**Kick-off: hydraulic humanoid upper body**

A university robotics group wants a hydraulic humanoid upper body, two arms on a floor stand, for research into force-controlled handling. Electric arms of this size haven't survived its impact experiments. We expect to build two a year.

**What it must do**
- Each arm has three powered axes: shoulder swing from 30° behind to 150° forward and up, sideways shoulder lift to 80°, and elbow bend to 100°.
- Each arm reaches at least 600 mm from the shoulder and holds 10 kg at full stretch on normal supply pressure.
- Every joint reaches 300°/s unloaded.
- Force and position can be read at every axis.
- If the control shuts off the oil while a loaded arm moves at full speed, nothing may burst or bend.

**Limits**
- Each arm weighs under 5 kg beyond the shoulder, and the whole machine under 55 kg.
- Shoulders stand 1.1 to 1.4 m above the floor, on a footprint of at most 0.9 by 1.5 m. The floor is concrete and may be drilled.
- Students lean in between the arms, so the front needs padding at hip height.
- It works indoors, with daily experiments.

**What it connects to**
- The group's pump unit gives 140 bar, 210 at most. Its hoses take ISO 7241 B couplings with G1/4 threads. Its stop button dumps the pressure.
- The control cabinet supplies 5 V DC and Ethernet.

**Money and making**
Parts and labour should stay under €45,000 each, without the pump. We are a small machining shop. We can't cut gears, two machines a year won't pay for moulds or patterns, and one fitter does all the assembly. The group will service the machine itself with hand tools, so wearing parts must be replaceable without us.

Please come back with a layout, the joint torques and an honest list of weak spots.

## Design

**What 10 kg asks of the joints**

I make the upper arm 338 mm and the forearm 355 mm, a reach of 693 mm. The payload asks 10 × 9.81 × 0.693 = 68 N m of the shoulder. An arm of about 4 kg adds some 10, so both shoulder axes need 78 N m. The elbow needs about 37.

**1. One bore for six axes.** A rack and pinion would give any angle, but we can't cut gears. Linear cylinders suit our lathe and mill. With a 20 mm bore and a 10 mm rod, 140 bar pushes with 314 mm² × 14 MPa = 4.4 kN and pulls with 3.3 kN. A 16 mm bore pushes with 2.8 kN, which on the shoulder's shortest lever arm of 24 mm gives 67 N m: too little. Heads, caps, valve blocks and valves are the same on all six, which the cost aim calls for.

**2. A shoulder that swings past a crank's dead centres.** Over the 180° asked, a plain crank has no lever arm left at either end. I put two four-bar linkages in series: rockers and a coupler drive levers that wrap round the shaft, and these drive the yoke through short links. About 105 mm of stroke gives 210°, on a lever arm of 24 to 36 mm. The least torque is 4.4 kN × 23.8 mm = 105 N m.

**3. Lift and elbow with one four-bar each.** For 80° of lift a crank would do. I want the arm to come level and also to pass 10° inward, which makes 105° between stops. On the same 56.4 mm stroke, a centred crank would have a radius of 35.5 mm and 22.8 mm of lever arm with the arm level. That gives 75 N m where 78 is asked. The four-bar keeps about 32 mm there: 107 N m. The elbow uses the same scheme and has at least 22 mm, or 73 N m. At the upper lift stop the links would clear a square edge on the shoulder manifold by 0.2 mm, and one turn too many on the anchor's rod end costs 0.8. That edge therefore has a 4 mm chamfer: 1.8 mm stay free, or 1.1 with the rod end a turn too far in, so the piston lands first.

**4. Valves on the cylinders.** A central valve bank would put long, springy hoses inside the force loop, so each valve sits on its own cylinder. At 200 mm/s a cylinder takes 314 mm² × 200 mm/s = 3.8 l/min, and the valve is rated at 7. Two relief cartridges in each block, set to 230 bar, open the work lines to the return if the valve shuts on a moving arm. I estimate 7.9 kN at the rod in that case.

**5. Force and angle.** A 10 kN load cell sits between each cap and the cylinder's anchor. Each cylinder has a ball joint at its anchor; the arm cylinders have one at the rod too. A potentiometer on each joint's centre line reads the angle. A spring strip keeps its case from turning, so it carries no load.

**6. Keeping the shoulder from tilting.** A fixed, hard 20 mm shaft runs through both 8 mm side plates. Each yoke turns on three needle bearings, two of them in the hub, which take the arm's tilting moment straight to the shaft.

**7. An upper arm that resists twist.** With the elbow bent square and the tip held, the lift joint can twist the upper arm with 3.3 kN × 34 mm × 355 / 338 = 118 N m. Two open truss plates are poor at that. The arm block therefore runs on between them as a 24 × 18 mm tail, dowelled to both plates.

**8. Light links, with one exception.** Links and frames are of 7075 aluminium and the forearm has a carbon tube, for the 5 kg limit. The swing levers have no room to grow between shaft and cross pin. I estimate 325 MPa in their eyes, so they are of tempered 42CrMo4.

**9. A stand braced against sway and tipping.** Sawn 45 mm profile needs no welding and keeps the mass down. Three posts stand on two rails, which lie across two 800 mm feet and a short front piece. A strut ties each post to the foot below it. A foam cushion covers the front from about 0.57 to 0.90 m. Braking two loaded arms overhead tips with about 550 N m, more than the weight holds down, so each foot has two brackets for M8 floor anchors.

**10. Hoses and leads across moving joints.** Supply and return enter a manifold behind the neck, through a nipple and a socket that can't be swapped. Hoses run from there to the swing valves and to a manifold on each shoulder. The shoulder hoses are at least 525 mm long, where full swing needs 470. Arm leads form a loop that pays out as the arm lifts, then drop through the neck to three servo boards in the column.

**Making**
- Laser-cut: column, support and truss plates, struts and covers. Close holes are made afterwards in a drill jig.
- Milled from solid: yokes, bent and forked links, cylinder blocks, valve blocks and manifolds. Two machines a year don't pay for patterns.
- Turned: pistons, bushes and pins. The pins that bend most are hardened and ground.
- Barrels: honed, hard anodised and polished.
- Bought: valves, load cells, potentiometers, bearings, lined bushes, seals, rod ends, fittings and profile hardware. An upholsterer makes the cushion.

**Assembly**
1. Bolt the stand together and anchor it.
2. Build each cylinder with its valve. Tighten the ties crosswise to 3 N m.
3. Bolt the left side plate to the stand, slide in the shoulder shaft with its collars and yoke cheeks, and add the right side plate. Then fit the column's cross members and main manifold.
4. Build each swing linkage from the inside outward and close it with the support plate and hub.
5. Dowel on the shoulder arms. Hang the upper arms, fit their cylinders, then the forearms.
6. Fit the shoulder manifolds, hoses, leads and covers. Flush and calibrate.

For service, most link pins come out after their end screws, and a cylinder opens at its four ties.

**Check against the brief**
The model that follows still lacks the steel truss plates, the check valves with their bleeds, the cut-off circuit, the higher cushion, the interlock and the puller set called for below; they hold up its release.
- Swing −40 to 170° (asked −30 to 150), lift −10 to 90° (80), elbow −5 to 115° (100): met.
- Reach 693 mm, 600 asked: met.
- 10 kg at full stretch: met by calculation. The least torques are 105 N m for swing, 107 for lift with the arm level, and 73 at the elbow, against 78, 78 and 37.
- 300°/s: 200 mm/s on the longest lever arm, 36 mm, gives 318°/s. To be tested with the valves. The pump's flow must be asked: six joints take 23 l/min.
- Force and position at every axis: met.
- Oil shut off at full speed: to be tested, above all with a bent elbow, and missed beyond a square one, where the lift cylinder must be held to 3.3 kN. The reliefs let up to 7.9 kN through, at which the truss plates may yield. They must be of tempered steel, as the elbow has no room for thicker ones, and worked out for that force and for daily reversing. Their windows and dowels must be worked out with them, since plates about three times as stiff draw twist away from the tail. 7.9 kN also puts 250 bar on valves rated for 210; their proof pressure must cover it.
- Arm under 5 kg: estimated at 4 to 4.3 kg, and at 4.7 to 5 with the changes called for, so these must stay below 0.7 kg in all. To be weighed.
- Whole under 55 kg: estimated at 40 kg, perhaps 46 with all steel parts and fittings and 48 with the changes, to be weighed.
- Shoulders at 1,250 mm, between 1,100 and 1,400: met. Footprint 806 × 1,348 mm with floor brackets, within 900 × 1,500: met.
- Padding at hip height: missed for tall students, whose hips lie up to 1.0 m high; the cushion ends at 0.90 and must rise.
- Pump and cabinet connections, ISO 7241 B with G1/4, 5 V and Ethernet: met.
- Service with hand tools: met but for pressed parts. Piston and barrel seals and pins with end screws need only keys and spanners. Pressed bushes and bearings, and the rod seals behind their pressed bushes, need a puller or a press, so a hand-screwed puller set must come with the machine, with sleeves and expanding collets for their sizes; it isn't drawn yet.
- Cost: not costed. Shared cylinder parts, a profile stand and bought valves serve it. Quotes and hours must be summed against €45,000 before release.
- Daily experiments: life not shown. At 140 bar the aluminium links reach 165 MPa, where 7075 endures about 160, so their cycles must be worked out, with the wear of bushes and hoses.
- Impact experiments: not shown. The forearm's glued tube must be worked out for the group's blows, which are to be asked.

**Weak spots**
- There are no brakes: the arms sink when pressure is dumped. Each cylinder needs check valves between servo valve and reliefs that shut when the supply drops, and a hand bleed to free anyone caught. Their room under the servo valves, and their hold on an arm that the reliefs have just braked, are still to be checked. With the truss plates, about 0.5 kg heavier in steel, they may add 0.7 kg to an arm.
- The pistons are the end stops and have no cushions, so the controller brakes before them. A program fault could break a loaded arm there, so a circuit apart from the program must cut the valves' current while the reliefs still have the stroke to stop it, to be tested with a falling load.
- Reversing a bent arm with over about 70% of the lift joint's rated pull shortens the truss plates' life. Beyond a square elbow, a force limit in the controller must hold the lift cylinder under 3.3 kN.
- Fast or loaded moves are forbidden until the feet are anchored.
- Both arms lifting one way at full force sway the shoulders by an estimated 1.5 mm.
- Students lean in between arms that at 140 bar press with up to 230 N at the tip when straight, and with more when bent. An interlock that stops the arms meanwhile must be added.

design.py (build123d, millimetres) builds the pieces and their assembly, and ends with product, the parts list, where each made piece names the folder of its shop programs. Its other words: bodies: what moves as one, the first standing still; joins: how the copies of a body hold; joints: a tree, each at 0 in the pose drawn; loops: pins that close a linkage; cables: drawn only; order: each copy with the way it comes from, and how far; show: about six seconds of the product at work; yearly: how many are made in a year; spec: the ratings, loads, sizes and flows of such a product; drives: what moves each axis; tools: tool points with their payload; tolerances: datums, sizes and fits that matter, by piece. Part 1 of 4:

FILE: design.py
"""Hydraulic humanoid upper body: two arms of three axes, six servo cylinders, on a profile stand."""

import math
from contextlib import contextmanager

from build123d import *


# ---- Axes. Linkage points are (y, z) about their joint, with the arm hanging. ----
SHOULDER_HEIGHT = 1250  # shaft above the floor
SHOULDER_X = 274  # centre plane to J2
UPPER_ARM = 338
FOREARM = 355
POSE = {"left": (14.5, 1.5, 66), "right": (9, 0.5, 54)}
RANGE = ((-40, 170), (-10, 90), (-5, 115))
AXES = ("swing", "lift", "elbow")
ROD_SPEED = 200  # mm a second: about 360 degrees a second at the joints
PRESSURE = (140, 210)  # bar: rated, peak
PAYLOAD = 10  # kg

# ---- Screws: head diameter, key, pitch, clearance hole ----
SCREW = {3: (5.5, 2.5, 0.5, 3.4), 4: (7, 3, 0.7, 4.5), 5: (8.5, 4, 0.8, 5.5), 6: (10, 5, 1, 6.6), 8: (13, 6, 1.25, 9)}
BUTTON = {3: (5.7, 1.65, 2), 4: (7.6, 2.2, 2.5), 5: (9.5, 2.75, 3), 8: (14, 4.4, 5)}  # ISO 7380: head diameter, height, key
G18, G14 = (9.728, 0.907, 8.8), (13.157, 1.337, 11.8)  # ISO 228 ports: major diameter, pitch, tap drill
PORT_THREAD, MAINS_THREAD = 8, 12  # length of the thread of a G1/8 fitting, and of a G1/4 one
LEAD_IN, PRESS = 0.3, 0.02  # chamfer at the mouth of a close hole; how much a seat is under its bearing or dowel, and a slip hole over its dowel
EDGE_BREAK = 0.3  # on the cut edges of the plates; the short ones are tumbled instead
POINT = math.tan(math.radians(31))  # height of a 118 degree drill point, by its radius

# ---- Link pivots: hardened, ground pins in composite bushes ----
PIN_D, BIG_PIN_D, ROCKER_PIN_D, CROSS_PIN_D, PIN_FIT, PLAY = 8, 10, 12, 14, 0.04, 0.1
JOURNAL_D, BUSH_WALL = 15, 1  # of J2 and J3
BUSHES = {  # bore, length, flange
    "Link bush": (BIG_PIN_D, 7, 18), "Lever bush": (BIG_PIN_D, 9, 18), "Prong bush": (CROSS_PIN_D, 7, 22), "Joint bush": (JOURNAL_D, 9, 23),
    "Eye bush": (BIG_PIN_D, 12, 0), "Rocker bush": (ROCKER_PIN_D, 8, 0), "Rod eye bush": (CROSS_PIN_D, 12, 0)}
BIG_BUSH_D, ROCKER_BUSH_D, CROSS_BUSH_D, JOINT_BUSH_D = (d + 2 * BUSH_WALL for d in (BIG_PIN_D, ROCKER_PIN_D, CROSS_PIN_D, JOURNAL_D))
EYE_R, PIVOT_EYE_R, LINK_W, LINK_T, LEVER_T = 12, 12.5, 15, 6, 8  # the larger eye is at a rocker's fixed pivot
BALL_W, BALL_D, ROD_END_L, ROD_END_HEAD, ROD_END_W = 12, 15.88, 36, 22, 9  # ISO 12240-4, M8 female
BALL_JOINT = (19, 6, 16, 9)  # GE10C: ring's diameter and width, ball's diameter and width
PRONG_IN = BALL_W / 2 + PLAY
PRONG_OUT = PRONG_IN + LINK_T
LINK_IN = PRONG_OUT + BUSH_WALL + 2 * PLAY  # inner face of the outer pair of links
FORK_DEPTH, FORK_TAPER = 19, (24, 35)

# ---- J1: two four-bars in series ----
COLUMN_W, PLATE_T = 150, 8  # between the side plates
J1_GAP = LINK_IN + LEVER_T + BUSH_WALL + 2 * PLAY  # half the room between the support plates
J1_X = COLUMN_W / 2 + PLATE_T + J1_GAP
ROCKER_T, ROCKER_SHOULDER, ROCKER_SPIGOT_L = 8, (16, 1.1), 7.5  # the shoulder and spigot of its pin
ROCKER_IN = J1_GAP + PLATE_T + ROCKER_SHOULDER[1] + PLAY
ROCKER_SCREW, ROCKER_WASHER = (6, 25), 14
CRANK_PIN = (-17, 28)  # on the yoke's lug
LEVER_PIVOT, ROCKER_PIVOT, J1_ANCHOR = (-4, -23), (14, -27), (91, -317)
J1_ROCKER, J1_COUPLER, J1_LEVER, J1_LINK = 70, 79, 60, 49
BIG_EYE_R, J1_EYE_R, LEVER_EYE_R, CROSS_EYE_R = 11, 10, 10.5, 13
# Webs of the bent links, as (along, across, radius) from the first eye. The lever wraps round the shaft, under the cross pin.
ROCKER_WEB = [(-12, 3), (8, 46, 26), (77, 8), (65, -9), (24, 12, 20), (10, -6)]
LEVER_WEB = [(-9.5, 0), (-10, 35, 16), (46, 73, 34), (69, 2), (52, -5), (39, 25, 20), (3.5, 25, 14), (10, 0)]
COUPLER_BOW, COUPLER_EYE_W = 5, 12
SLEEVE_D, PIN_PRESS = 14, 0.03  # the lever axle's collar and the link spacers; of a steel pin or tube in aluminium
SHAFT_D, SHAFT_BOSS_R, SHAFT_FIT = 20, 22.5, 0.02
NEEDLE_D, NEEDLE_W, NEEDLE_SUNK, NEEDLE_FIT, NEEDLE_PRESS = 26, 12, 0.3, 0.01, 0.035  # HK2012 on an h6 shaft, in an R7 seat
NEEDLE, NEEDLES, CUP_WALL = 2, 26, 1
HUB_D, HUB_WALL, WASHER_GAP, WASHER_D = 34, 3, 3, 30
COLLAR_D, COLLAR_L, COLLAR_SCREW = 27, 8, 4
CHEEK_X, CHEEK_T = 50, 7
BRIDGE_Y, BRIDGE_Z = (-57, -26), (33, 52)
BRIDGE_L = 2 * (J1_X - CHEEK_X - CHEEK_T)
# Four 12.9 screws at 15 N m hold each end of the bridge by friction; its dowels locate it, and help in a stall.
BRIDGE_HEEL, BRIDGE_HEEL_T = [(BRIDGE_Y[0], 24), (-36, CRANK_PIN[1] - BIG_EYE_R)], 14  # deepens each end for the lower screws
BRIDGE_SCREWS, BRIDGE_DOWELS = [(-47.5, 46.5), (-31.5, 46.5), (-51.5, 28.5), (-31.5, 22.5)], [(-51.5, 38), (-31.5, 34.5)]
BRIDGE_DOWEL, BRIDGE_DOWEL_SUNK, BRIDGE_ROOF = (5, 16), 10, 12
NOTCH_BLEND, DUCT_BLEND = 3, 4  # on the corners of its notch, and of the duct above it
BRIDGE_RIB_Y = (-35, BRIDGE_Y[1])  # stiffens its roof, and is the duct's back wall
LUG_Y, LUG_BLEND = BRIDGE_HEEL[1][0], 4  # the lug's front, from where a keel runs on under the roof; the blend of its sides into the roof's back
HUB_X, HUB_MOUTH = J1_X + BRIDGE_L / 2, J1_X + J1_GAP + PLATE_T + WASHER_GAP
HUB_END, HUB_W, HUB_Z, NOSE_T = 187, 40, (-21, 48), 10
TONGUE_L, TONGUE_W, TONGUE_Z, TONGUE_PLAY = 42, 24, (12, 42), 0.05
TONGUE_SCREWS = [(HUB_END + 12, z) for z in (20, 35)]
TONGUE_DOWEL, TONGUE_DOWELS = (5, 35), [(HUB_END + 6, 27.5), (HUB_END + 33, 20)]
CARRIER_W, CARRIER_Z = 36, (3, 48)
BOX_L, BOX_Z, CLEAR_T, POST_T, DUCT_L, DUCT_H, DUCT_WALL = 114, (34, 69), 3, 6, 86, 14, 3
BOX_X = (CHEEK_X + HUB_X + NOSE_T) / 2
POST_X = BOX_X - CHEEK_X - POST_T / 2
BOX_SCREW_Z, POST_SCREW_Y, CABLE_Y, DUCT_SCREW = (44, 62), -25.5, -41, (36, sum(BRIDGE_RIB_Y) / 2)
BRIDGE_RIB_TOP = BRIDGE_Z[1] + DUCT_H - DUCT_WALL

# ---- J2 and J3 share pin, bearings, sensor and the width of their linkages ----
ARM_PRONG_IN, ARM_LINK_T = BALL_JOINT[3] / 2 + PLAY, 6.5
ARM_LINK_IN = ARM_PRONG_IN + LINK_T + BUSH_WALL + 2 * PLAY
FRAME_IN = ARM_LINK_IN + ARM_LINK_T + BUSH_WALL + 2 * PLAY
FRAME_T, EAR_IN, EAR_T = 5, 25, 7
FRAME_OUT, EAR_OUT = FRAME_IN + FRAME_T, EAR_IN + EAR_T
JOINT_OUT, EAR_SEAM = EAR_OUT + 1, -34  # ear plates are thicker above their seam, and the clevis is as wide
JOINT_PIN_D, JOINT_TUBE_D = 12, 16
JOINT_PIN_HEAD, JOINT_HEAD_H, JOINT_PIN_FLATS, SLEEVE_RIM, JOINT_NUT_H = 21, 4, 18, 1.5, 6
JOINT_NECK = JOINT_OUT + BUSH_WALL + PLAY  # under the pin's head and the sleeve's rim
FORKED_EYE_W, TRUNNION_D, TRUNNION_END = 18, 15, EAR_IN - PLAY
PIN_COLLAR = (12, 6)  # under the screws of the elbow's frame pin
# Each axis ends in a stub that carries its potentiometer; a spring strip keeps the case from turning.
STUB_D, STUB_L, STUB_H = 10, 5.5, 15  # its height is from the face of the link that turns round it
SENSOR_THREAD, SENSOR_SHAFT, SENSOR_SEAT, SENSOR_BUSH = (7, 0.75, 6.25), 3, 7, 4
SENSOR_H = STUB_H + 0.5 + SENSOR_BUSH
TETHER_T, TETHER_W, TETHER_BEND, TETHER_LEG, TETHER_SCREW = 0.3, 11, 1.2, 13, 18
TETHER_TURN, SENSOR_LEAD_TURN = (225, 165, 0), (195, 240, 120)  # where its screw and its lead lie about J1, J2 and J3, in degrees from y
J2_YOKE_PIN, J2_ARM_PIN, J2_LINK, J2_ROCKER, J2_BOW = (0, 28), (-16, -26), 50, 66, 6  # (x, z)
LIFT_LINK_W, LIFT_LINK_HOLE = 20, (2, 35, -6)  # diameter, along, across
J3_FOREARM_PIN, J3_ARM_PIN, J3_LINK, J3_ROCKER = (22, -20), (20, 26), 58, 68
J3_WEB = [(-5, -10), (36, -26, 40), (73, -10), (64, 11), (33, -5, 20), (4, 11)]
FORK_H, FORK_PITCH, FORK_CHAMFER = 24, 34, 5
FORK_BASE, FORK_BLEND = 8, 4
SPIGOT_D, SPIGOT_L, SPIGOT_FIT = 16, 4, 0.05  # under an anchor fork
J2_ANCHOR_Z, J3_ANCHOR_Z = -256, -85
ANCHORS = (J1_ANCHOR, (FRAME_OUT + FORK_H, J2_ANCHOR_Z), (-EAR_OUT - FORK_H, UPPER_ARM + J3_ANCHOR_Z))
EAR_R = 20.5
ARM_BLOCK_Z = (-58, -87, -114)  # top, shoulder, bottom
EAR_SCREWS = [(s * FRAME_IN, z) for s in (1, -1) for z in (-65, -80)]
TRUSS_SCREWS = [(y, z) for y in (-21, 21) for z in (-94, -108)]
ARM_DOWEL, ARM_DOWEL_SUNK, EAR_DOWELS, TRUSS_DOWELS = (4, 10), 5.5, [(s * FRAME_IN, -72.5) for s in (1, -1)], [(y, -101) for y in (-20, 20)]
# The arm block's front wall runs on between the truss plates as a tail. Dowelled to both at its head, it carries the forearm's twist past their windows.
TAIL_W, TAIL_Y, TAIL_WAIST, TAIL_BLEND = 24, (-21, -3), (-120, -228), 6
TAIL_END, TAIL_HEAD_Y = -246, -7.5  # its head is thinned to pass the spacer block
TAIL_DOWEL, TAIL_DOWEL_SUNK, TAIL_DOWEL_AT = BRIDGE_DOWEL, 11.5, [(-15, -238)]
SPACER_SCREWS = [(20, J2_ANCHOR_Z + d) for d in (13, -13)]
SOCKET_THREAD, SOCKET_ENDS = (16, 1, 15), (-16, 7)
CLEVIS_H, CLEVIS_L, CLEVIS_FORK, CLEVIS_COLLAR = 58, 117, 83, (46, 6)
TUBE_D, TUBE_WALL, TUBE_SEAT, GLUE_GAP = 35, 2, 30, 0.25
CAP_D, CAP_L, CAP_CHAMFER, CAP_HOLE = 45, 40, 6, 17

# ---- Cylinders ----
BORE, ROD_D, BARREL_D, BLOCK_W, TIE_PITCH = 20, 10, 25, 32, 24
HEAD_L, END_CAP_L, HEAD_SEAT, CAP_SEAT = 30, 26, 7, 9
BARREL_FREE = {"Short": 59, "Long": 105}  # between the blocks
# The ties are tightened crosswise to 3 N m: 18 kN in all against the oil's 10.3 kN at 210 bar, and 160 MPa on the barrel's 112 mm2 end faces.
TIE_SCREW, TIE_ROD_L, TIE_REACH = 100, 155, 13
BARREL_GROOVE = (22.7, 2, 2.5)  # root, width and place from the end, for an O-ring 22 x 1.5
BORE_RAMP, SEAT_RAMP = (0.6, 2), (0.7, 1.2)  # radial, long: 17 degrees for the piston seal, 30 for the barrel's O-ring
WIPER, ROD_SEAL, ROD_BUSH = (14, 2.5), (16, 5), (17, 8)  # diameter, length
ROD_SEAL_Z, ROD_BUSH_Z = 4, 9.5  # from the head's face
ROD_BUSH_D, ROD_BUSH_BORE = ROD_BUSH[0] + 0.04, ROD_D + 0.03  # as turned and reamed: the bore closes when the bush is pressed in
HEAD_PORT, CAP_PORT, PORT_D = 19.5, 12.5, 3.5  # from the outer faces
FOOT_SCREWS, FOOT_COUNTERBORE = [(x, z) for x in (-7.2, 7.2) for z in (0, 8.5)], (6, 4)  # from the port
# The pistons are the joints' stops, 2 to 3 degrees beyond each range: a boss lands on the cap, a crown on the head.
PISTON_L, PISTON_BOSS, CROWN_D, CROWN_L = 11, (13, 1), 19.4, {"Piston": 1.4, "Lift piston": 6.6}
PISTON_SEAT, PISTON_WEB = 9, 3.5  # of the rod, from the piston's back
PISTON_SEAL, WEAR_RING = (15.1, 2.2, 1.5), (17, 4.15, 5.2)  # groove root, width, place
CAP_FLOOR = END_CAP_L - CAP_SEAT
ROD_OUT, ROD_FLATS, STUD_L = 6.4, (8, 1, 5.5), 14  # the rod's shoulder beyond the head, drawn in; spanner size, and from where to where
CELL_D, CELL_L, CELL_STUDS, JAM_NUT_H, JAM_GAP = 16, 10, (16, 8), 4, 1
# These eyes are made, to take 14 and 10 mm pins in the room of an M8 rod end: head, width, length
ROD_EYE, ANCHOR_EYE, BALL_EYE, EYE_SHANK, EYE_COLLAR = (24, BALL_W, ROD_END_L), (26, 8, 32), (26, 8, ROD_END_L), 12.5, (16, 5)
ANCHOR_END_L = {"Short": ROD_END_L, "Long": ANCHOR_EYE[2]}
FOOT_W, FOOT_H, FOOT_END, FOOT_L, PASSAGE_H, PASSAGE_D = 24, 18, 12.5, 26.5, 11, 5
VALVE_BLOCK_L, VALVE_Z, VALVE_SEAT_H, VALVE_SEAT_W = 73, -20, 41, 34
HOSE_HEAD_W, HOSE_HEAD_L, HOSE_PITCH, HOSE_H, HOSE_GROOVE = 40, 20, 21, 28, (6, 2)
VALVE_PORTS, VALVE_PORT_D, VALVE_SCREWS, VALVE_PIN = 12.2, 3.8, (26.2, 23.8), (7.1, 2.5)  # ISO 10372 size 01; its locating pin's offset and hole
VALVE_BODY_H, VALVE_NECK_H, VALVE_CAP_H, VALVE_CAP_R, VALVE_POINT = 10, 15, 30, 15.5, 22
VALVE_SPIGOT = (18, 12, 3)  # keys the cap on the neck
TRANSFER_D, TRANSFER_SEAT, FOOT_RING = 8, 8, (7.6, 1.15)
PLUG_D, PLUG_L = 6, 6.5  # expander plug in the valve block
# A relief cartridge joins each work port to the return. If the valve shuts on a moving arm, the rod sees 7.9 kN at most, and 100 J are spent in 19 mm of stroke.
RELIEF_BAR, RELIEF_H, RELIEF_THREAD, RELIEF_REACH, RELIEF_NOSE, RELIEF_HEAD = 230, 25, (8, 1, 7), 5.5, (4, 14), (11, 4.5)  # nose and head: diameter, length
HOSE_D, CABLE_D = 12, 3
HOSE_END_L, ELBOW_H, ELBOW_REACH = 64, 18.5, 16

# ---- Manifolds; the main one hangs on the cross bar ----
BAR_Y, BAR_Z = (54, 70), (-79, -103)
MANIFOLD_X, MANIFOLD_W, MANIFOLD_D, MANIFOLD_TOP, MANIFOLD_LIP = 268, 52, 64, 104, 36
MANIFOLD_SCREWS = [(-15, 41), (15, 41)]
MANIFOLD_CHAMFER, GAUGE_Z, GAUGE_SEAT, GALLERY_X = 4, 83, (20, 2), 11
ELBOW_DROOP = {1: 0, -1: 18}  # of the outer and the inner swivels
GALLERIES = ((-GALLERY_X, 18, 92), (GALLERY_X, -4, 74))  # one for each line: riser's x, and y, z of the cross drilling
MAIN_W, MAIN_D, MAIN_Z, MAIN_PORTS = 124, 42, (-78, -150), (16, 48)
MAIN_LINES = ((-32, BAR_Y[1] + 12, -98), (32, BAR_Y[1] + 26, -130))  # supply, return: the coupling's x, and y, z of the gallery
MAIN_SCREW, TEST_POINTS = (55, -85), (-10, 10)

# ---- Column ----
BAR_SCREWS = [(sum(BAR_Y) / 2, z) for z in (-85, -97)]
TIE_ROD = (48, -68)
CLIP_D, CLIP_W, CLIP_T, CLIP_LINER, CLIP_HOLE, CLIP_END = 10, 12, 0.8, 1.5, 13, 19  # P-clips on the cross bar
CLIP_X, CLIP_Z, CLIP_H = 8.5, sum(BAR_Z) / 2, CLIP_D / 2 + CLIP_LINER + CLIP_T
COLUMN_SPACERS = [(-8, -114), (-8, -145)]
COLUMN_BOTTOM, POST_D = -488, 8
ANCHOR_D, ANCHOR_FILLET, ANCHOR_COLLAR = 16, 1, (36, 7, 4)  # collar: diameter, length, gap to the plate
DECK_Y, DECK_T, DECK_Z, DECK_SCREWS = 18, 8, (-160, -400), (-180, -280, -380)
COVER_Y, COVER_T, COVER_W, COVER_Z = -64, 2, 124, (-159, -400)
WINDOW, WINDOW_Z, WINDOW_SCREWS = (60, 51), -233, (72, 62)
COVER_POSTS = [(x, z) for x in (-53, 53) for z in (-283, -390)]
BOARD, BOARD_HOLES, BOARD_T, STANDOFF = (88, 68), (80, 60), 1.6, 8
BOARD_Z, BASE_SOCKET = (-208, -278, -348), (0, -388)

# ---- Stand and cushion ----
PROFILE, SLOT_W, SLOT_LIP = 45, 10, 4.5
PROFILE_CAP_T, PROFILE_CAP_R, PROFILE_CAP_PEG = 3, 2, (11.65, 10)  # covers a sawn end; its peg, by diameter and length, is tight in the 11.6 core
BEAM_X, BEAM_TOP = (COLUMN_W - PROFILE) / 2, -420
BEAM_Y, POST_Y, CROSS_Y = (-200, 870), (-37.5, 847.5), 490
RAIL_Y, FOOT_BEAM_L = (-430, 870), 800
POST_L = SHOULDER_HEIGHT + BEAM_TOP - 3 * PROFILE
# Each side plate's toe runs on under the cushion. Its five screws at 15 N m (8 kN each) hold 525 N m by friction; a stalled arm overhead asks 390.
TOE_Y, TOE_Z = -185, (BEAM_TOP - 3, BEAM_TOP - PROFILE + 3)
BEAM_BOLTS, POST_BOLT = [(y, BEAM_TOP - PROFILE / 2) for y in (-170, -140, POST_Y[0], 10)], (POST_Y[0], -476)
COLUMN_BOLTS = BEAM_BOLTS + [POST_BOLT]
# A foot lies under the front posts and one under the rear post; a short toe carries the rails' front ends.
# A strut ties each post to its foot: both arms lifting one way at full force load it with 0.9 kN, and sway the shoulders by 1.5 mm.
STRUT_W, STRUT_T, STRUT_TOP, STRUT_REACH, STRUT_PITCH, STAND_TOE_L = 30, 6, 530, 380, 30, COLUMN_W + 2 * PROFILE
STRUT_BOLTS = [(BEAM_X, STRUT_TOP), (BEAM_X, STRUT_TOP - STRUT_PITCH), (STRUT_REACH - STRUT_PITCH, PROFILE / 2), (STRUT_REACH, PROFILE / 2)]
BRACKET_W, BRACKET_T = 40, 6
# Braking both loaded arms overhead overturns with about 550 N m, more than the weight holds down: in use each foot is fixed by two M8 floor anchors.
FLOOR_BRACKET_X = 360
CUSHION_BOLT_Y = -165
# Cushion sections, from its lower end round the bend: half width, (y, z) of the outer face, (y, z) of the inner face, fullness.
CUSHION = [(96, (-266, -676), (-238, -676), 2.6), (122, (-280, -667), (-224, -667), 2.8), (137, (-292, -645), (-213, -645), 3), (143, (-297, -605), (-209, -605), 3), (144, (-298, -555), (-208, -555), 3),
           (143, (-298, -505), (-208, -505), 3), (142, (-298, -452), (-208, -478), 3), (140, (-295, -408), (-206, -466), 3.1), (136, (-277, -380), (-202, -460), 3.2), (131, (-238, -367), (-194, -460), 2.6),
           (134, (-192, -355), (-178, -468), 2.1), (132, (-152, -348), (-152, -474), 2), (114, (-124, -358), (-124, -464), 2), (82, (-110, -378), (-110, -444), 2)]
# Its skin folds twice on each side of the bend: the root of each fold, the x of the core that they open away from, and their flanks' height and half width.
FOLDS = [[(116, -274, -386), (126, -258, -400), (127, -238, -415), (122, -217, -430), (110, -196, -454)], [(124, -288, -421), (132, -272, -434), (134, -253, -445), (128, -233, -456), (116, -206, -470)]]
FOLD_CORE, FOLD_FLANK = 70, (20, 19)

CENTRED_UP = (Align.CENTER, Align.CENTER, Align.MIN)
CENTRED_DOWN = (Align.CENTER, Align.CENTER, Align.MAX)
X, Y, Z = Vector(1, 0, 0), Vector(0, 1, 0), Vector(0, 0, 1)


# ---- Features ----
def on(point, outward, across=None):
    """A place on a face, its z pointing out of the metal."""
    return Plane(Vector(point), x_dir=across, z_dir=outward).location


HOLES = []  # the holes of the pieces built so far, for the programs that cut them: kind, mouth, diameter, depth, thread


def sink(places, profile):
    with Locations(*places):
        add(turned(profile), mode=Mode.SUBTRACT)


def note(kind, places, d, depth, thread=None):
    HOLES.extend((kind, place, d, depth, thread) for place in places)


def plain(d, depth):
    return [(0, 0), (d / 2, 0), (d / 2, -depth), (0, -depth)]


def pointed(d, depth):
    return [(0, 0), (d / 2, 0), (d / 2, -depth), (0, -depth - POINT * d / 2)]


def thread_of(size):
    """Major diameter, pitch and tap drill."""
    return size if isinstance(size, tuple) else (size, SCREW[size][2], round(size - SCREW[size][2] + 0.01, 1))


def bore(places, d, depth):
    """A hole that goes through, or has a flat floor."""
    sink(places, plain(d, depth))
    note("bore", places, d, depth)


def drill(places, d, depth):
    """A blind hole that ends in the drill's point."""
    sink(places, pointed(d, depth))
    note("drill", places, d, depth)


def ream(places, d, depth):
    """A close hole that goes through, with a lead-in at both ends."""
    r = d / 2
    sink(places, [(0, 0), (r + LEAD_IN, 0), (r, -LEAD_IN), (r, LEAD_IN - depth), (r + LEAD_IN, -depth), (0, -depth)])
    note("ream", places, d, depth)


def seat(places, d, depth):
    """A close hole with a lead-in and a flat floor."""
    r = d / 2
    sink(places, [(0, 0), (r + LEAD_IN, 0), (r, -LEAD_IN), (r, -depth), (0, -depth)])
    note("seat", places, d, depth)


def dowel_hole(places, d, depth):
    """A blind, reamed hole with a lead-in; the drill goes on below it."""
    r, core = d / 2, round(d - 0.2, 1) / 2
    sink(places, [(0, 0), (r + LEAD_IN, 0), (r, -LEAD_IN), (r, -depth), (core, -depth), (core, -depth - 0.5), (0, -depth - 0.5 - POINT * core)])
    note("dowel", places, d, depth)


def tap(places, size, reach):
    """A blind thread, metric or pipe, for a screw that goes in by reach."""
    d, pitch, core = thread_of(size)
    length = round(reach + 1.6 * pitch, 1)
    sink(places, plain(d, length))
    note("tap", places, d, length, (pitch, core))
    drill(places, core, round(reach + 3.4 * pitch, 1))


def tap_through(places, size, depth):
    d, pitch, core = thread_of(size)
    sink(places, plain(d, depth))
    note("tap through", places, d, depth, (pitch, core))


def turned(profile):
    """A solid of revolution about z from (radius, z) or (radius, z, fillet) corners."""
    with BuildPart(mode=Mode.PRIVATE) as solid:
        revolve(outline(profile, Plane.XZ), axis=Axis.Z)
    return solid.part


def outline(corners, plane=Plane.YZ):
    """A face from (u, v) or (u, v, radius) corners."""
    with BuildSketch(plane, mode=Mode.PRIVATE) as shape:
        Polygon(*[c[:2] for c in corners], align=None)
        for u, v, radius in (c for c in corners if len(c) == 3):
            fillet(shape.vertices().sort_by_distance((u, v, 0))[0], radius)
    return shape.sketch


def link_outline(length, eyes, bow=0, web=None):
    """A link from the origin to (length, 0), straight, bowed or with a web of its own, and an eye at each end."""
    with BuildSketch(Plane.YZ, mode=Mode.PRIVATE) as shape:
        if web:
            add(outline(web, Plane.XY))
        elif bow:
            with BuildLine():
                FilletPolyline((0, 0), (length / 2, bow), (length, 0), radius=60)
                offset(amount=LINK_W / 2)
            make_face()
        else:
            Rectangle(length, LINK_W, align=(Align.MIN, Align.CENTER))
        for end, radius in zip((0, length), eyes):
            with Locations((end, 0)):
                Circle(radius)
        necks = [v for v in shape.vertices() if any(abs(math.hypot(v.X - end, v.Y) - radius) < 1e-3 for end, radius in zip((0, length), eyes))]
        fillet([v for v in necks if len({e.geom_type == GeomType.CIRCLE and round(e.radius, 3) for e in shape.edges() if e.distance_to(v) < 1e-4}) == 2], 6)
    return shape.sketch


def slab(x, y, z, mode=Mode.ADD):
    """A box between the given pairs of coordinates."""
    with Locations((sum(x) / 2, sum(y) / 2, sum(z) / 2)):
        Box(abs(x[1] - x[0]), abs(y[1] - y[0]), abs(z[1] - z[0]), mode=mode)


def hexagon(flats, z0, z1, mode=Mode.ADD):
    with BuildSketch(Plane.XY.offset(z0), mode=Mode.PRIVATE) as shape:
        RegularPolygon(flats / 2, 6, major_radius=False)
    extrude(shape.sketch, amount=z1 - z0, mode=mode)


def both(half):
    return (-half, half)


def along_x(x, points, outward=1):
    """Places on a face that looks along x, from (y, z) points."""
    return [on((x, y, z), X * outward) for y, z in points]


def along_y(y, points, outward=1):
    """Places on a face that looks along y, from (x, z) points."""
    return [on((x, y, z), Y * outward) for x, z in points]


def grid(pitch_u, pitch_v, u=0, v=0):
    return [(u + a, v + b) for a in both(pitch_u / 2) for b in both(pitch_v / 2)]


def polar(radius, angle):
    return (radius * math.cos(math.radians(angle)), radius * math.sin(math.radians(angle)))


def two_ended(half):
    """The corners of a turned piece that is alike at both ends, from those of its upper half."""
    return [(c[0], -c[1], *c[2:]) for c in half[::-1]] + half


def mirrored(part):
    with BuildPart() as other:
        add(part.mirror(Plane.YZ))
    return other.part


def make_sleeve(outside, inside, length):
    with BuildPart() as sleeve:
        Cylinder(outside / 2, length, align=CENTRED_UP)
        Cylinder(inside / 2, length, align=CENTRED_UP, mode=Mode.SUBTRACT)
    return sleeve.part


# ---- Links and pins ----
# They are sized for reversing loads at the rated 140 bar, in the worst place of each range; a stall at 210 bar asks half as much again.
# The aluminium links then reach 165 MPa at most, in bushed holes that are masked from the anodising (7075-T6 yields at 500).
# J1's levers have no room to grow between shaft and cross pin, and reach 280 MPa in the bend and 325 in the eye: they are of 42CrMo4, tempered to 30 HRC as sold, which endures 400.
# The pins endure 500 MPa at 40 HRC: the cross pin reaches 360, the lever pin 430, the arms' rod pins 340 and their long pins 300.
def flat_link(length, thickness, holes, eyes, web=None):
    """Its thickness is within 0.05."""
    with BuildPart() as link:
        extrude(link_outline(length, eyes, web=web), amount=thickness / 2, both=True)
        for y, d in zip((0, length), holes):
            ream(along_x(thickness / 2, [(y, 0)]), d, thickness)
    return link.part


def forked_link(length, bow, prong_in=ARM_PRONG_IN, eye_width=FORKED_EYE_W, holes=(BIG_BUSH_D, TRUNNION_D), eyes=(EYE_R, EYE_R)):
    """Its fork, at the origin, takes a rod's eye."""
    (root, neck), prong_out = FORK_TAPER, prong_in + LINK_T
    half = [(prong_in, FORK_DEPTH, 4), (prong_in, -2 * EYE_R), (prong_out, -2 * EYE_R), (prong_out, root, 8), (eye_width / 2, neck, 8), (eye_width / 2, length + 2 * EYE_R)]
    with BuildPart() as link:
        extrude(link_outline(length, eyes, bow), amount=prong_out, both=True)
        extrude(outline(half + [(-c[0], *c[1:]) for c in half[::-1]], Plane.XY), amount=length, both=True, mode=Mode.INTERSECT)
        for y, half_width, d in zip((0, length), (prong_out, eye_width / 2), holes):
            ream(along_x(half_width, [(y, 0)]), d, 2 * half_width)
    return link.part


def make_swing_rocker():
    return flat_link(J1_ROCKER, ROCKER_T, (ROCKER_BUSH_D, BIG_PIN_D), (PIVOT_EYE_R, BIG_EYE_R), ROCKER_WEB)


def make_swing_coupler():
    return forked_link(J1_COUPLER, COUPLER_BOW, PRONG_IN, COUPLER_EYE_W, (CROSS_BUSH_D, BIG_BUSH_D), (CROSS_EYE_R, J1_EYE_R))


def make_swing_lever():
    return flat_link(J1_LEVER, LEVER_T, (BIG_BUSH_D, BIG_PIN_D), (LEVER_EYE_R, J1_EYE_R), LEVER_WEB)


def make_swing_link():
    return flat_link(J1_LINK, LINK_T, (BIG_BUSH_D, BIG_PIN_D), (BIG_EYE_R, J1_EYE_R))


def make_lift_link():
    with BuildPart() as link:
        with BuildSketch(Plane.YZ), Locations((J2_LINK / 2, 0)):
            SlotCenterToCenter(J2_LINK, LIFT_LINK_W)
        extrude(amount=ARM_LINK_T / 2, both=True)
        for y, d in ((0, BIG_BUSH_D), (J2_LINK, BIG_PIN_D)):
            ream(along_x(ARM_LINK_T / 2, [(y, 0)]), d, ARM_LINK_T)
        bore(along_x(ARM_LINK_T / 2, [LIFT_LINK_HOLE[1:]]), LIFT_LINK_HOLE[0], ARM_LINK_T)
    return link.part


def make_lift_rocker():
    return forked_link(J2_ROCKER, J2_BOW)


def make_elbow_rocker():
    return flat_link(J3_ROCKER, ARM_LINK_T, (BIG_BUSH_D, BIG_PIN_D), (PIVOT_EYE_R, EYE_R), J3_WEB)


def make_elbow_link():
    return forked_link(J3_LINK, 0)


PINS = {  # diameter, half length
    "Short pin": (PIN_D, PRONG_OUT), "Rod pin": (BIG_PIN_D, ARM_LINK_IN + ARM_LINK_T), "Frame pin": (BIG_PIN_D, FRAME_OUT),
    "Crank pin": (BIG_PIN_D, PRONG_OUT), "Lever pin": (BIG_PIN_D, LINK_IN + LEVER_T), "Long pin": (BIG_PIN_D, JOINT_OUT)}
PIN_SCREW, PIN_CHAMFER = 7, 0.4  # how far the end screws go in
ROCKER_OUT = ROCKER_IN + ROCKER_T
ROCKER_PIN_OUT = ROCKER_OUT + PLAY - J1_GAP - PLATE_T  # from its plate


def pin_end(d, z):
    return [(d / 2, z - PIN_CHAMFER), (d / 2 - PIN_CHAMFER, z), (0, z)]


def make_pin(name):
    """Its end screws seat on the pin, and leave the links their play."""
    d, half = PINS[name][0], PINS[name][1] + PLAY
    with BuildPart() as pin:
        Cylinder((d - PIN_FIT) / 2, 2 * half)
        chamfer(pin.edges().filter_by(GeomType.CIRCLE), PIN_CHAMFER)
        if half < 2 * PIN_SCREW:
            tap_through([on(-Z * half, -Z)], 5, 2 * half)
        else:
            tap([on(Z * half, Z), on(-Z * half, -Z)], 5, PIN_SCREW)
    return pin.part


def make_cross_pin():
    """Its end screws draw the two rockers against its shoulders."""
    r, end = (CROSS_PIN_D - PIN_FIT) / 2, ROCKER_OUT - 2 * PLAY
    with BuildPart() as pin:
        add(turned(two_ended([(r, ROCKER_IN - 0.2), (r - 0.2, ROCKER_IN), ((BIG_PIN_D - PIN_FIT) / 2, ROCKER_IN), *pin_end(BIG_PIN_D - PIN_FIT, end)])))
        tap([on(Z * end, Z), on(-Z * end, -Z)], 5, PIN_SCREW)
    return pin.part


def make_lever_axle():
    """Its collar keeps the levers apart, and its ends lie in the two plates."""
    collar = LINK_IN - PLAY
    with BuildPart() as axle:
        add(turned(two_ended([(SLEEVE_D / 2, collar), ((BIG_PIN_D - PIN_FIT) / 2, collar), *pin_end(BIG_PIN_D - PIN_FIT, J1_GAP + PLATE_T - 0.5)])))
    return axle.part


def make_rocker_pin():
    """Its spigot is pressed into the plate, and a through screw at 15 N m clamps its shoulder there with 15 kN; the rocker's 25 N m would lift it under 9 kN."""
    r, journal, (shoulder_d, shoulder_l) = (BIG_PIN_D + PIN_PRESS) / 2, ROCKER_PIN_D - PIN_FIT, ROCKER_SHOULDER
    with BuildPart() as pin:
        add(turned([(0, -ROCKER_SPIGOT_L), (r - PIN_CHAMFER, -ROCKER_SPIGOT_L), (r, PIN_CHAMFER - ROCKER_SPIGOT_L), (r, 0), (shoulder_d / 2, 0), (shoulder_d / 2, shoulder_l), (journal / 2, shoulder_l),
                    *pin_end(journal, ROCKER_PIN_OUT)]))
        bore([Pos(0, 0, ROCKER_PIN_OUT)], SCREW[ROCKER_SCREW[0]][3], ROCKER_SPIGOT_L + ROCKER_PIN_OUT)
    return pin.part


SPACERS = {  # outside, bore, length; the thrust washers are faced to suit at assembly
    "Link spacer": (SLEEVE_D, BIG_PIN_D + 0.1, 2 * (ARM_LINK_IN - PLAY)),
    "Pin collar": (PIN_COLLAR[0], SCREW[5][3], PIN_COLLAR[1]),
    "Thrust washer": (WASHER_D, SHAFT_D + 0.25, WASHER_GAP - PLAY),
    "Anchor spacer": (20, ANCHOR_D + 0.25, ANCHOR_COLLAR[2]),
    "Tie spacer": (8, SCREW[4][3], 2 * J1_GAP),
}


def make_spacer(name):
    return make_sleeve(*SPACERS[name])


def pressed_tube(outside, inside, end):
    r, bore_r = (outside + PIN_PRESS) / 2, inside / 2
    with BuildPart() as tube:
        add(turned(two_ended([(r, end - PIN_CHAMFER), (r - PIN_CHAMFER, end), (bore_r + LEAD_IN, end), (bore_r, end - LEAD_IN)])))
    return tube.part


def make_link_trunnion():
    """Pressed through a forked link's eye; the bushes in its ends load the long pin close beside its two supports."""
    return pressed_tube(TRUNNION_D, BIG_BUSH_D, TRUNNION_END)


def make_joint_tube():
    """Pressed through both inner plates of J2 or J3; the pin's nut clamps it between the two journals."""
    return pressed_tube(JOINT_TUBE_D, JOINT_PIN_D, FRAME_OUT)


def make_joint_pin():
    """Head and journal at +z; at -z an M12 x 1 thread with its relief, and the sensor's stub."""
    r, journal, head, top, end = (JOINT_PIN_D - PIN_FIT) / 2, (JOURNAL_D - PIN_FIT) / 2, JOINT_PIN_HEAD / 2, JOINT_NECK + JOINT_HEAD_H, JOINT_OUT + STUB_H
    relief, stub = JOINT_NECK + SLEEVE_RIM - 0.5, end - STUB_L
    with BuildPart() as pin:
        add(turned([(0, top), (head - 0.5, top), (head, top - 0.5), (head, JOINT_NECK), (journal, JOINT_NECK), (journal, FRAME_OUT + 0.3), (journal - 0.3, FRAME_OUT), (r, FRAME_OUT),
                    (r, 2 - relief), (5.2, 2 - relief), (5.2, -relief), (r, -relief), (r, 0.8 - stub), (5.2, -stub), (STUB_D / 2, -stub), (STUB_D / 2, -end), (0, -end)]))
        for s in (1, -1):
            slab((s * JOINT_PIN_FLATS / 2, s * JOINT_PIN_HEAD), both(JOINT_PIN_HEAD), (JOINT_NECK, top), Mode.SUBTRACT)
        sensor_seat(on(-Z * end, -Z, X))
    return pin.part


def make_joint_sleeve():
    """The journal on the nut's side; its rim lies at z = 0."""
    r, journal, end = JOINT_PIN_D / 2, (JOURNAL_D - PIN_FIT) / 2, SLEEVE_RIM + JOINT_NECK - FRAME_OUT
    with BuildPart() as sleeve:
        add(turned([(r, 0), (JOINT_PIN_HEAD / 2, 0), (JOINT_PIN_HEAD / 2, SLEEVE_RIM), (journal, SLEEVE_RIM), (journal, end - 0.3), (journal - 0.3, end), (r + LEAD_IN, end), (r, end - LEAD_IN)]))
    return sleeve.part


def sensor_seat(place):
    """Takes the potentiometer's shaft, and has a set screw toward its y."""
    dowel_hole([place], SENSOR_SHAFT, SENSOR_SEAT)
    tap_through([place * on((0, STUB_D / 2, -STUB_L / 2), Y)], 3, STUB_D / 2 - 1)


def make_sensor_tether():
    """A Z of spring strip: stiff round the axis, and soft every other way."""
    t, inner, outer, leg, end = TETHER_T, TETHER_BEND, TETHER_BEND + TETHER_T, TETHER_LEG, TETHER_SCREW + TETHER_W
    side = [(-TETHER_W, SENSOR_H), (leg + t, SENSOR_H, outer), (leg + t, t, inner), (end, t), (end, 0), (leg, 0, outer), (leg, SENSOR_H - t, inner), (-TETHER_W, SENSOR_H - t)]
    with BuildPart() as tether:
        with BuildSketch(), Locations((0, TETHER_SCREW / 2)):
            SlotCenterToCenter(TETHER_SCREW, TETHER_W, rotation=90)
        extrude(amount=SENSOR_H)
        extrude(outline(side), amount=TETHER_W, both=True, mode=Mode.INTERSECT)
        bore([Pos(0, 0, SENSOR_H)], SENSOR_THREAD[0] + 0.2, t)
        bore([Pos(0, TETHER_SCREW, t)], SCREW[3][3], t)
    return tether.part


# ---- Column ----
def support_head():
    """The corners that both support plates share, from behind the neck, over the shaft, to its front."""
    return [(TIE_ROD[0] + 8, BAR_Z[0], 3), (TIE_ROD[0] + 8, TIE_ROD[1] + 6, 6), (27, TIE_ROD[1] + 4, 6), (27, -16, 8), (SHAFT_BOSS_R, -9, 8), (SHAFT_BOSS_R, SHAFT_BOSS_R, SHAFT_BOSS_R - 0.5),
            (-SHAFT_BOSS_R, SHAFT_BOSS_R, SHAFT_BOSS_R - 0.5), (-SHAFT_BOSS_R, -12, 15), (-12, -34, 15), (-7, -70, 20)]


def support_holes():
    top = PLATE_T / 2
    ream(along_x(top, [(0, 0)]), SHAFT_D, PLATE_T)
    ream(along_x(top, [LEVER_PIVOT, ROCKER_PIVOT]), BIG_PIN_D, PLATE_T)
    bore(along_x(top, [TIE_ROD]), SCREW[4][3], PLATE_T)
    bore(along_x(top, BAR_SCREWS), SCREW[5][3], PLATE_T)


def make_side_plate():
    y, z = J1_ANCHOR
    lower = [(-7, -98, 10), (-15, -106, 5), (-15, -236, 5), (-32, -262, 10), (-32, -400, 5), (-66, TOE_Z[0], 20), (TOE_Y, TOE_Z[0], 6), (TOE_Y, TOE_Z[1], 6), (-50, TOE_Z[1], 6),
             (-50, COLUMN_BOTTOM, 3), (28, COLUMN_BOTTOM, 3), (28, z - 17, 8), (y + 17, z - 17, 16), (y + 17, z + 12, 16), (48, -250, 20), (44, -125, 10), (BAR_Y[1], BAR_Z[1] - 3, 3), (BAR_Y[1], BAR_Z[0], 3)]
    windows = [[(0, -156, 5), (0, -232, 5), (12, -232, 5), (12, -156, 5)], [(-18, -268, 5), (-18, -385, 5), (12, -385, 5), (12, -268, 5)], [(33, -268, 4), (33, z - 4, 4), (70, z - 4, 4), (70, z + 14, 4)]]
    with BuildPart() as plate:
        extrude(outline(support_head() + lower), amount=PLATE_T / 2, both=True)
        for window in windows:
            extrude(outline(window), amount=PLATE_T, both=True, mode=Mode.SUBTRACT)
        support_holes()
        ream(along_x(PLATE_T / 2, [J1_ANCHOR]), ANCHOR_D, PLATE_T)
        bore(along_x(PLATE_T / 2, COLUMN_SPACERS), SCREW[5][3], PLATE_T)
        bore(along_x(PLATE_T / 2, [(DECK_Y + DECK_T / 2, z) for z in DECK_SCREWS]), SCREW[4][3], PLATE_T)
        bore(along_x(PLATE_T / 2, COLUMN_BOLTS + [(10, -465)]), SCREW[8][3], PLATE_T)
        tap_through([Pos(0, 0, SHAFT_BOSS_R)], 5, SHAFT_BOSS_R - SHAFT_D / 2 + 0.5)  # set screw on the shaft
    return plate.part


def make_support_plate():
    with BuildPart() as plate:
        extrude(outline(support_head() + [(-7, -84, 6), (30, BAR_Z[1] - 8, 8), (BAR_Y[1], BAR_Z[1] - 8, 6), (BAR_Y[1], BAR_Z[0], 3)]), amount=PLATE_T / 2, both=True)
        support_holes()
    return plate.part


def make_cross_bar():
    with BuildPart() as bar:
        slab(both(COLUMN_W / 2), BAR_Y, BAR_Z)
        for s in (1, -1):
            tap(along_x(s * COLUMN_W / 2, BAR_SCREWS, s), 5, 9)
        bore(along_y(BAR_Y[1], [(x, MAIN_SCREW[1]) for x in both(MAIN_SCREW[0])]), SCREW[5][3], BAR_Y[1] - BAR_Y[0])
        tap(along_y(BAR_Y[0], [(x, CLIP_Z) for x in both(CLIP_X + CLIP_HOLE)], -1), 5, 8.5)
    return bar.part


def make_bar_block():
    with BuildPart() as block:
        slab(both(J1_GAP), BAR_Y, BAR_Z)
        bore(along_x(J1_GAP, BAR_SCREWS), SCREW[5][3], 2 * J1_GAP)
    return block.part


def tapped_rod(d, length, size, reach):
    with BuildPart() as rod:
        Cylinder(d / 2, length, align=CENTRED_UP)
        tap([on(Z * length, Z), on((0, 0, 0), -Z)], size, reach)
    return rod.part


def make_column_spacer():
    return tapped_rod(POST_D, COLUMN_W, 5, 8)


def make_cover_post():
    return tapped_rod(POST_D, DECK_Y - COVER_Y - COVER_T, 4, 8)


def board_posts():
    return [p for z in BOARD_Z for p in grid(*BOARD_HOLES, 0, z)]


def make_board_deck():
    with BuildPart() as deck:
        slab(both(COLUMN_W / 2), (DECK_Y, DECK_Y + DECK_T), DECK_Z)
        for z in BOARD_Z:
            extrude(outline([(x, v, 8) for x, v in ((-32, z - 26), (32, z - 26), (32, z + 26), (-32, z + 26))], Plane.XZ), amount=-DECK_Y - DECK_T, mode=Mode.SUBTRACT)
        tap_through(along_y(DECK_Y, board_posts(), -1), 3, DECK_T)
        bore(along_y(DECK_Y, COVER_POSTS, -1), SCREW[4][3], DECK_T)
        tap_through(along_y(DECK_Y, [BASE_SOCKET], -1), SOCKET_THREAD, DECK_T)
        for s in (1, -1):
            tap(along_x(s * COLUMN_W / 2, [(DECK_Y + DECK_T / 2, z) for z in DECK_SCREWS], s), 4, 8)
    return deck.part


def make_front_cover():
    with BuildPart() as cover:
        slab(both(COVER_W / 2), (COVER_Y, COVER_Y + COVER_T), COVER_Z)
        fillet(cover.edges().filter_by(Axis.Y), 2)
        slab(both(WINDOW[0] / 2), (COVER_Y, 0), [WINDOW_Z + d for d in both(WINDOW[1] / 2)], Mode.SUBTRACT)
        bore(along_y(COVER_Y, grid(*WINDOW_SCREWS, 0, WINDOW_Z), -1), SCREW[3][3], COVER_T)
        bore(along_y(COVER_Y, COVER_POSTS, -1), SCREW[4][3], COVER_T)
    return cover.part


def make_window_pane():
    with BuildPart() as pane:
        Box(WINDOW_SCREWS[0] + 10, WINDOW_SCREWS[1] + 10, CLEAR_T, align=CENTRED_UP)
        fillet(pane.edges().filter_by(Axis.Z), 3)
        bore([Pos(x, y, CLEAR_T) for x, y in grid(*WINDOW_SCREWS)], SCREW[3][3], CLEAR_T)
    return pane.part


def make_servo_board():
    with BuildPart() as board:
        Box(*BOARD, BOARD_T, align=CENTRED_UP)
        bore([Pos(x, y, BOARD_T) for x, y in grid(*BOARD_HOLES)], 3.2, BOARD_T)
    return board.part


def make_shoulder_shaft():
    """The needles run on its hard skin; its stubs reach out through the hubs."""
    r, shoulder, end = (SHAFT_D - NEEDLE_FIT) / 2, HUB_END - HUB_WALL - 0.5, HUB_END + STUB_H
    with BuildPart() as shaft:
        add(turned(two_ended([(r, shoulder - 1), (r - 0.6, shoulder), (STUB_D / 2, shoulder), *pin_end(STUB_D, end)])))
        for s in (1, -1):
            sensor_seat(on(Z * s * end, Z * s, -Y * s))
    return shaft.part

def make_shaft_collar():
    """Takes the yoke's thrust toward the neck."""
    with BuildPart() as collar:
        add(make_sleeve(COLLAR_D, SHAFT_D, COLLAR_L))
        tap_through([on((0, COLLAR_D / 2, COLLAR_L / 2), Y)], COLLAR_SCREW, (COLLAR_D - SHAFT_D) / 2 + 0.5)
    return collar.part


def make_anchor_shaft():
    """Each ball joint sits between a fillet and the end screw."""
    r, journal, neck, end = (ANCHOR_D - SHAFT_FIT) / 2, BIG_PIN_D - SHAFT_FIT, J1_X - BALL_JOINT[3] / 2 - ANCHOR_FILLET, J1_X + BALL_JOINT[3] / 2 + PLAY
    with BuildPart() as shaft:
        add(turned(two_ended([(r, neck - 1), (r - 1, neck), (journal / 2, neck, ANCHOR_FILLET), *pin_end(journal, end)])))
        tap([on(Z * end, Z), on(-Z * end, -Z)], 5, PIN_SCREW - 1)
    return shaft.part


def make_anchor_collar():
    d, length, _ = ANCHOR_COLLAR
    with BuildPart() as collar:
        Cylinder(d / 2, length, align=CENTRED_UP)
        bore([Pos(0, 0, length)], ANCHOR_D, length)
        tap_through([on((0, d / 2, length / 2), Y)], COLLAR_SCREW, (d - ANCHOR_D) / 2 + 0.5)
    return collar.part


def main_ports(z):
    """The hose ports of one line, in the main manifold's back, with room for a spanner between them."""
    return [(s * x, z) for x in MAIN_PORTS for s in (1, -1)]


def make_main_manifold():
    front, back, (top, bottom) = BAR_Y[1], BAR_Y[1] + MAIN_D, MAIN_Z
    with BuildPart() as block:
        slab(both(MAIN_W / 2), (front, back), MAIN_Z)
        for x, y, z in MAIN_LINES:
            for s in (1, -1):
                tap(along_x(s * MAIN_W / 2, [(y, z)], s), G18, PORT_THREAD)
                bore(along_x(s * MAIN_W / 2, [(y, z)], s), 8.5, MAIN_W / 2 + 0.5)
            tap(along_y(back, main_ports(z)), G18, PORT_THREAD)
            drill(along_y(back, main_ports(z)), 6, back - y)
            tap([on((x, y, bottom), -Z)], G14, MAINS_THREAD)
            drill([on((x, y, bottom), -Z)], 7, z - bottom)
        _, y, z = MAIN_LINES[0]
        tops = [Pos(x, y, top) for x in TEST_POINTS]
        tap(tops, G18, PORT_THREAD)
        drill(tops, 3, top - z)
        tap(along_y(front, [(x, MAIN_SCREW[1]) for x in both(MAIN_SCREW[0])], -1), 5, 9)
    return block.part


# ---- Shoulder yoke ----
def bridge_holes(x, thickness):
    """For the screws and dowels of one end of the bridge, through a plate whose outer face lies at x."""
    bore(along_x(x, BRIDGE_SCREWS), SCREW[6][3], thickness)
    ream(along_x(x, BRIDGE_DOWELS), BRIDGE_DOWEL[0] + PRESS, thickness)


def box_holes(x):
    tap(along_y(BRIDGE_Y[0], [(x, BOX_SCREW_Z[0])], -1), 3, 3)
    tap([Pos(x, POST_SCREW_Y, BRIDGE_Z[1])], 3, 5)


def make_left_yoke_cheek():
    face, end = CHEEK_X + CHEEK_T, COLUMN_W / 2 - WASHER_GAP
    corners = [(BRIDGE_Y[0], BRIDGE_Z[1]), *BRIDGE_HEEL, (-20, 8, 12), (-20, -21, 19), (38, -16, 10), (66, -2, 6), (66, 18, 6), (8, BRIDGE_Z[1], 10)]
    with BuildPart() as cheek:
        extrude(outline(corners, Plane.YZ.offset(CHEEK_X)), amount=CHEEK_T)
        with Locations(on(X * CHEEK_X, X)):
            Cylinder(HUB_D / 2, end - CHEEK_X, align=CENTRED_UP)
        seat(along_x(end, [(0, 0)]), NEEDLE_D - NEEDLE_PRESS, NEEDLE_W + NEEDLE_SUNK)
        bore(along_x(end, [(0, 0)]), SHAFT_D + 1, end - CHEEK_X)
        bridge_holes(face, CHEEK_T)
        box_holes(BOX_X - POST_X)
    return cheek.part


def make_right_yoke_cheek():
    return mirrored(make_left_yoke_cheek())


def make_yoke_bridge():
    roof, (y, z), r = BRIDGE_Z[1] - BRIDGE_ROOF, CRANK_PIN, BIG_EYE_R
    lug, (front, back) = COUPLER_EYE_W / 2, BRIDGE_Y
    side = [(front, BRIDGE_Z[0]), (LUG_Y, BRIDGE_Z[0], NOTCH_BLEND), (LUG_Y, z - r), (y + r, z - r, r - 0.5), (y + r, BRIDGE_RIB_TOP, 16), (back, BRIDGE_RIB_TOP), (back, roof), (front, roof)]
    heel = [(BRIDGE_Y[0], BRIDGE_Z[0]), *BRIDGE_HEEL, (BRIDGE_Y[1], z - r), (BRIDGE_Y[1], BRIDGE_Z[0])]
    with BuildPart() as bridge:
        slab(both(BRIDGE_L / 2), BRIDGE_Y, BRIDGE_Z)
        slab(both(DUCT_L / 2), BRIDGE_RIB_Y, (BRIDGE_Z[1], BRIDGE_RIB_TOP))
        extrude(outline(side), amount=J1_GAP, both=True)
        for s in (1, -1):
            extrude(outline([(s * lug, 0), (s * lug, back, LUG_BLEND), (s * BRIDGE_L, back), (s * BRIDGE_L, 0)], Plane.XY), amount=BRIDGE_RIB_TOP, dir=Z, mode=Mode.SUBTRACT)
            notch = [(s * x, v, NOTCH_BLEND) for x, v in ((lug, roof), (J1_GAP, roof), (J1_GAP, BRIDGE_Z[0]))]
            extrude(outline([(s * lug, 0), *notch, (s * BRIDGE_L, BRIDGE_Z[0]), (s * BRIDGE_L, 0)], Plane.XZ), amount=-front, dir=-Y, mode=Mode.SUBTRACT)
            extrude(outline(heel, Plane.YZ.offset(s * BRIDGE_L / 2)), amount=BRIDGE_HEEL_T, dir=-X * s)
            tap(along_x(s * BRIDGE_L / 2, BRIDGE_SCREWS[:2], s), 6, 13)
            tap_through(along_x(s * BRIDGE_L / 2, BRIDGE_SCREWS[2:], s), 6, BRIDGE_HEEL_T)
            dowel_hole(along_x(s * BRIDGE_L / 2, BRIDGE_DOWELS, s), BRIDGE_DOWEL[0] - PRESS, BRIDGE_DOWEL_SUNK)
        ream(along_x(COUPLER_EYE_W / 2, [CRANK_PIN]), BIG_BUSH_D, COUPLER_EYE_W)
        tap([Pos(x, DUCT_SCREW[1], BRIDGE_RIB_TOP) for x in both(DUCT_SCREW[0])], 3, 7)
    return bridge.part


def make_left_yoke_hub():
    """A needle bearing at each end of its bore takes the arm's tilting moment straight to the shaft."""
    mouth, top = HUB_MOUTH, HUB_Z[1]
    nose = [(BRIDGE_Y[0], BRIDGE_Z[1]), *BRIDGE_HEEL, (-HUB_W / 2, BRIDGE_HEEL[1][1], 8), (-HUB_W / 2, 0), (HUB_W / 2, 0), (HUB_W / 2, top), (-10, BRIDGE_Z[1])]
    with BuildPart() as hub:
        slab((HUB_X, HUB_END), both(HUB_W / 2), HUB_Z)
        extrude(outline(nose, Plane.YZ.offset(HUB_X)), amount=NOSE_T)
        slab((HUB_END, HUB_END + TONGUE_L), both((TONGUE_W - TONGUE_PLAY) / 2), TONGUE_Z)
        chamfer(hub.edges().group_by(Axis.X)[-1], LEAD_IN)
        with Locations(on(X * mouth, X)):
            Cylinder(HUB_D / 2, HUB_X - mouth, align=CENTRED_UP)
        seat(along_x(mouth, [(0, 0)], -1), NEEDLE_D - NEEDLE_PRESS, HUB_END - HUB_WALL - mouth)
        bore(along_x(mouth, [(0, 0)], -1), STUB_D + 2, HUB_END - mouth)
        tap(along_x(HUB_END, [polar(TETHER_SCREW, TETHER_TURN[0])]), 3, 6)
        bridge_holes(HUB_X + NOSE_T, NOSE_T)
        tap_through(along_y(TONGUE_W / 2, TONGUE_SCREWS), 6, TONGUE_W)
        ream(along_y(TONGUE_W / 2, TONGUE_DOWELS), TONGUE_DOWEL[0] - PRESS, TONGUE_W)
        box_holes(BOX_X + POST_X)
    return hub.part


def make_right_yoke_hub():
    return mirrored(make_left_yoke_hub())


def make_shoulder_arm():
    """Built along y: its channel slips over the hub's tongue, where two dowels carry the arm's moment, and its two cheeks hold the J2 pin."""
    root, (low, top), head = HUB_END - SHOULDER_X, CARRIER_Z, MANIFOLD_X - SHOULDER_X
    inner, outer = head - MANIFOLD_W / 2 - 1, head + MANIFOLD_W / 2
    side = [(root, top), (root, low), (-24, low, 8), (-17, -17, 14), (17, -17, 16.5), (17, 12, 20), (outer, 22, 20), (outer, top)]
    with BuildPart() as arm:
        extrude(outline(side), amount=FRAME_OUT, both=True)
        for s in (1, -1):
            extrude(outline([(s * CARRIER_W / 2, root - 1), (s * CARRIER_W / 2, inner - 2), (s * 40, inner - 2), (s * 40, root - 1)], Plane.XY), amount=2 * top, both=True, mode=Mode.SUBTRACT)
        slab(both(TONGUE_W / 2), (root, 0), (-top, TONGUE_Z[1]), Mode.SUBTRACT)
        slab(both(FRAME_IN), (-25, outer), both(top), Mode.SUBTRACT)
        ream(along_x(FRAME_OUT, [(0, 0)]), JOINT_TUBE_D, 2 * FRAME_OUT)
        ream(along_x(FRAME_OUT, [J2_YOKE_PIN]), BIG_PIN_D, 2 * FRAME_OUT)
        bore(along_x(CARRIER_W / 2, [(x - SHOULDER_X, z) for x, z in TONGUE_SCREWS]), SCREW[6][3], CARRIER_W)
        ream(along_x(CARRIER_W / 2, [(x - SHOULDER_X, z) for x, z in TONGUE_DOWELS]), TONGUE_DOWEL[0] - PRESS, CARRIER_W)
        for s in (1, -1):
            tap_through(along_x(s * FRAME_OUT, [(head + x, z) for x, z in MANIFOLD_SCREWS], s), 4, FRAME_T)
    return arm.part


def make_left_shoulder_manifold():
    top = MANIFOLD_TOP
    with BuildPart() as block:
        slab(both(MANIFOLD_W / 2), both(MANIFOLD_D / 2), (MANIFOLD_LIP, top))
        chamfer(block.edges().filter_by(Axis.Y).group_by(Axis.Z)[0], MANIFOLD_CHAMFER)
        slab(both(MANIFOLD_W), both(FRAME_OUT), (MANIFOLD_LIP, CARRIER_Z[1]), Mode.SUBTRACT)
        edge, roof, c = MANIFOLD_W / 2, CARRIER_Z[1], MANIFOLD_CHAMFER  # the lift links come close under this edge at their upper stop
        extrude(outline([(edge - c, roof), (edge + c, roof + 2 * c), (edge + c, roof)], Plane.XZ), amount=FRAME_OUT, both=True, mode=Mode.SUBTRACT)
        for s in (1, -1):
            bore(along_y(s * MANIFOLD_D / 2, MANIFOLD_SCREWS + [(0, MANIFOLD_SCREWS[0][1] - 1)], s), SCREW[4][3], MANIFOLD_D / 2 - FRAME_OUT)
        for x, y, z in GALLERIES:
            bore(along_x(MANIFOLD_W / 2, [(y, z)]), 7, MANIFOLD_W - PORT_THREAD - 2)
            for s in (1, -1):
                tap(along_x(s * MANIFOLD_W / 2, [(y, z)], s), G18, PORT_THREAD)
            tap([Pos(x, y, top)], G18, PORT_THREAD)
            drill([Pos(x, y, top)], 5, top - min(z, GAUGE_Z) + 1)
            bore(along_y(-MANIFOLD_D / 2, [(x, GAUGE_Z)], -1), *GAUGE_SEAT)
            gauge = along_y(GAUGE_SEAT[1] - MANIFOLD_D / 2, [(x, GAUGE_Z)], -1)
            tap(gauge, G14, MAINS_THREAD)
            drill(gauge, 6, MANIFOLD_D / 2 - GAUGE_SEAT[1] + y)
    return block.part


def make_right_shoulder_manifold():
    return mirrored(make_left_shoulder_manifold())
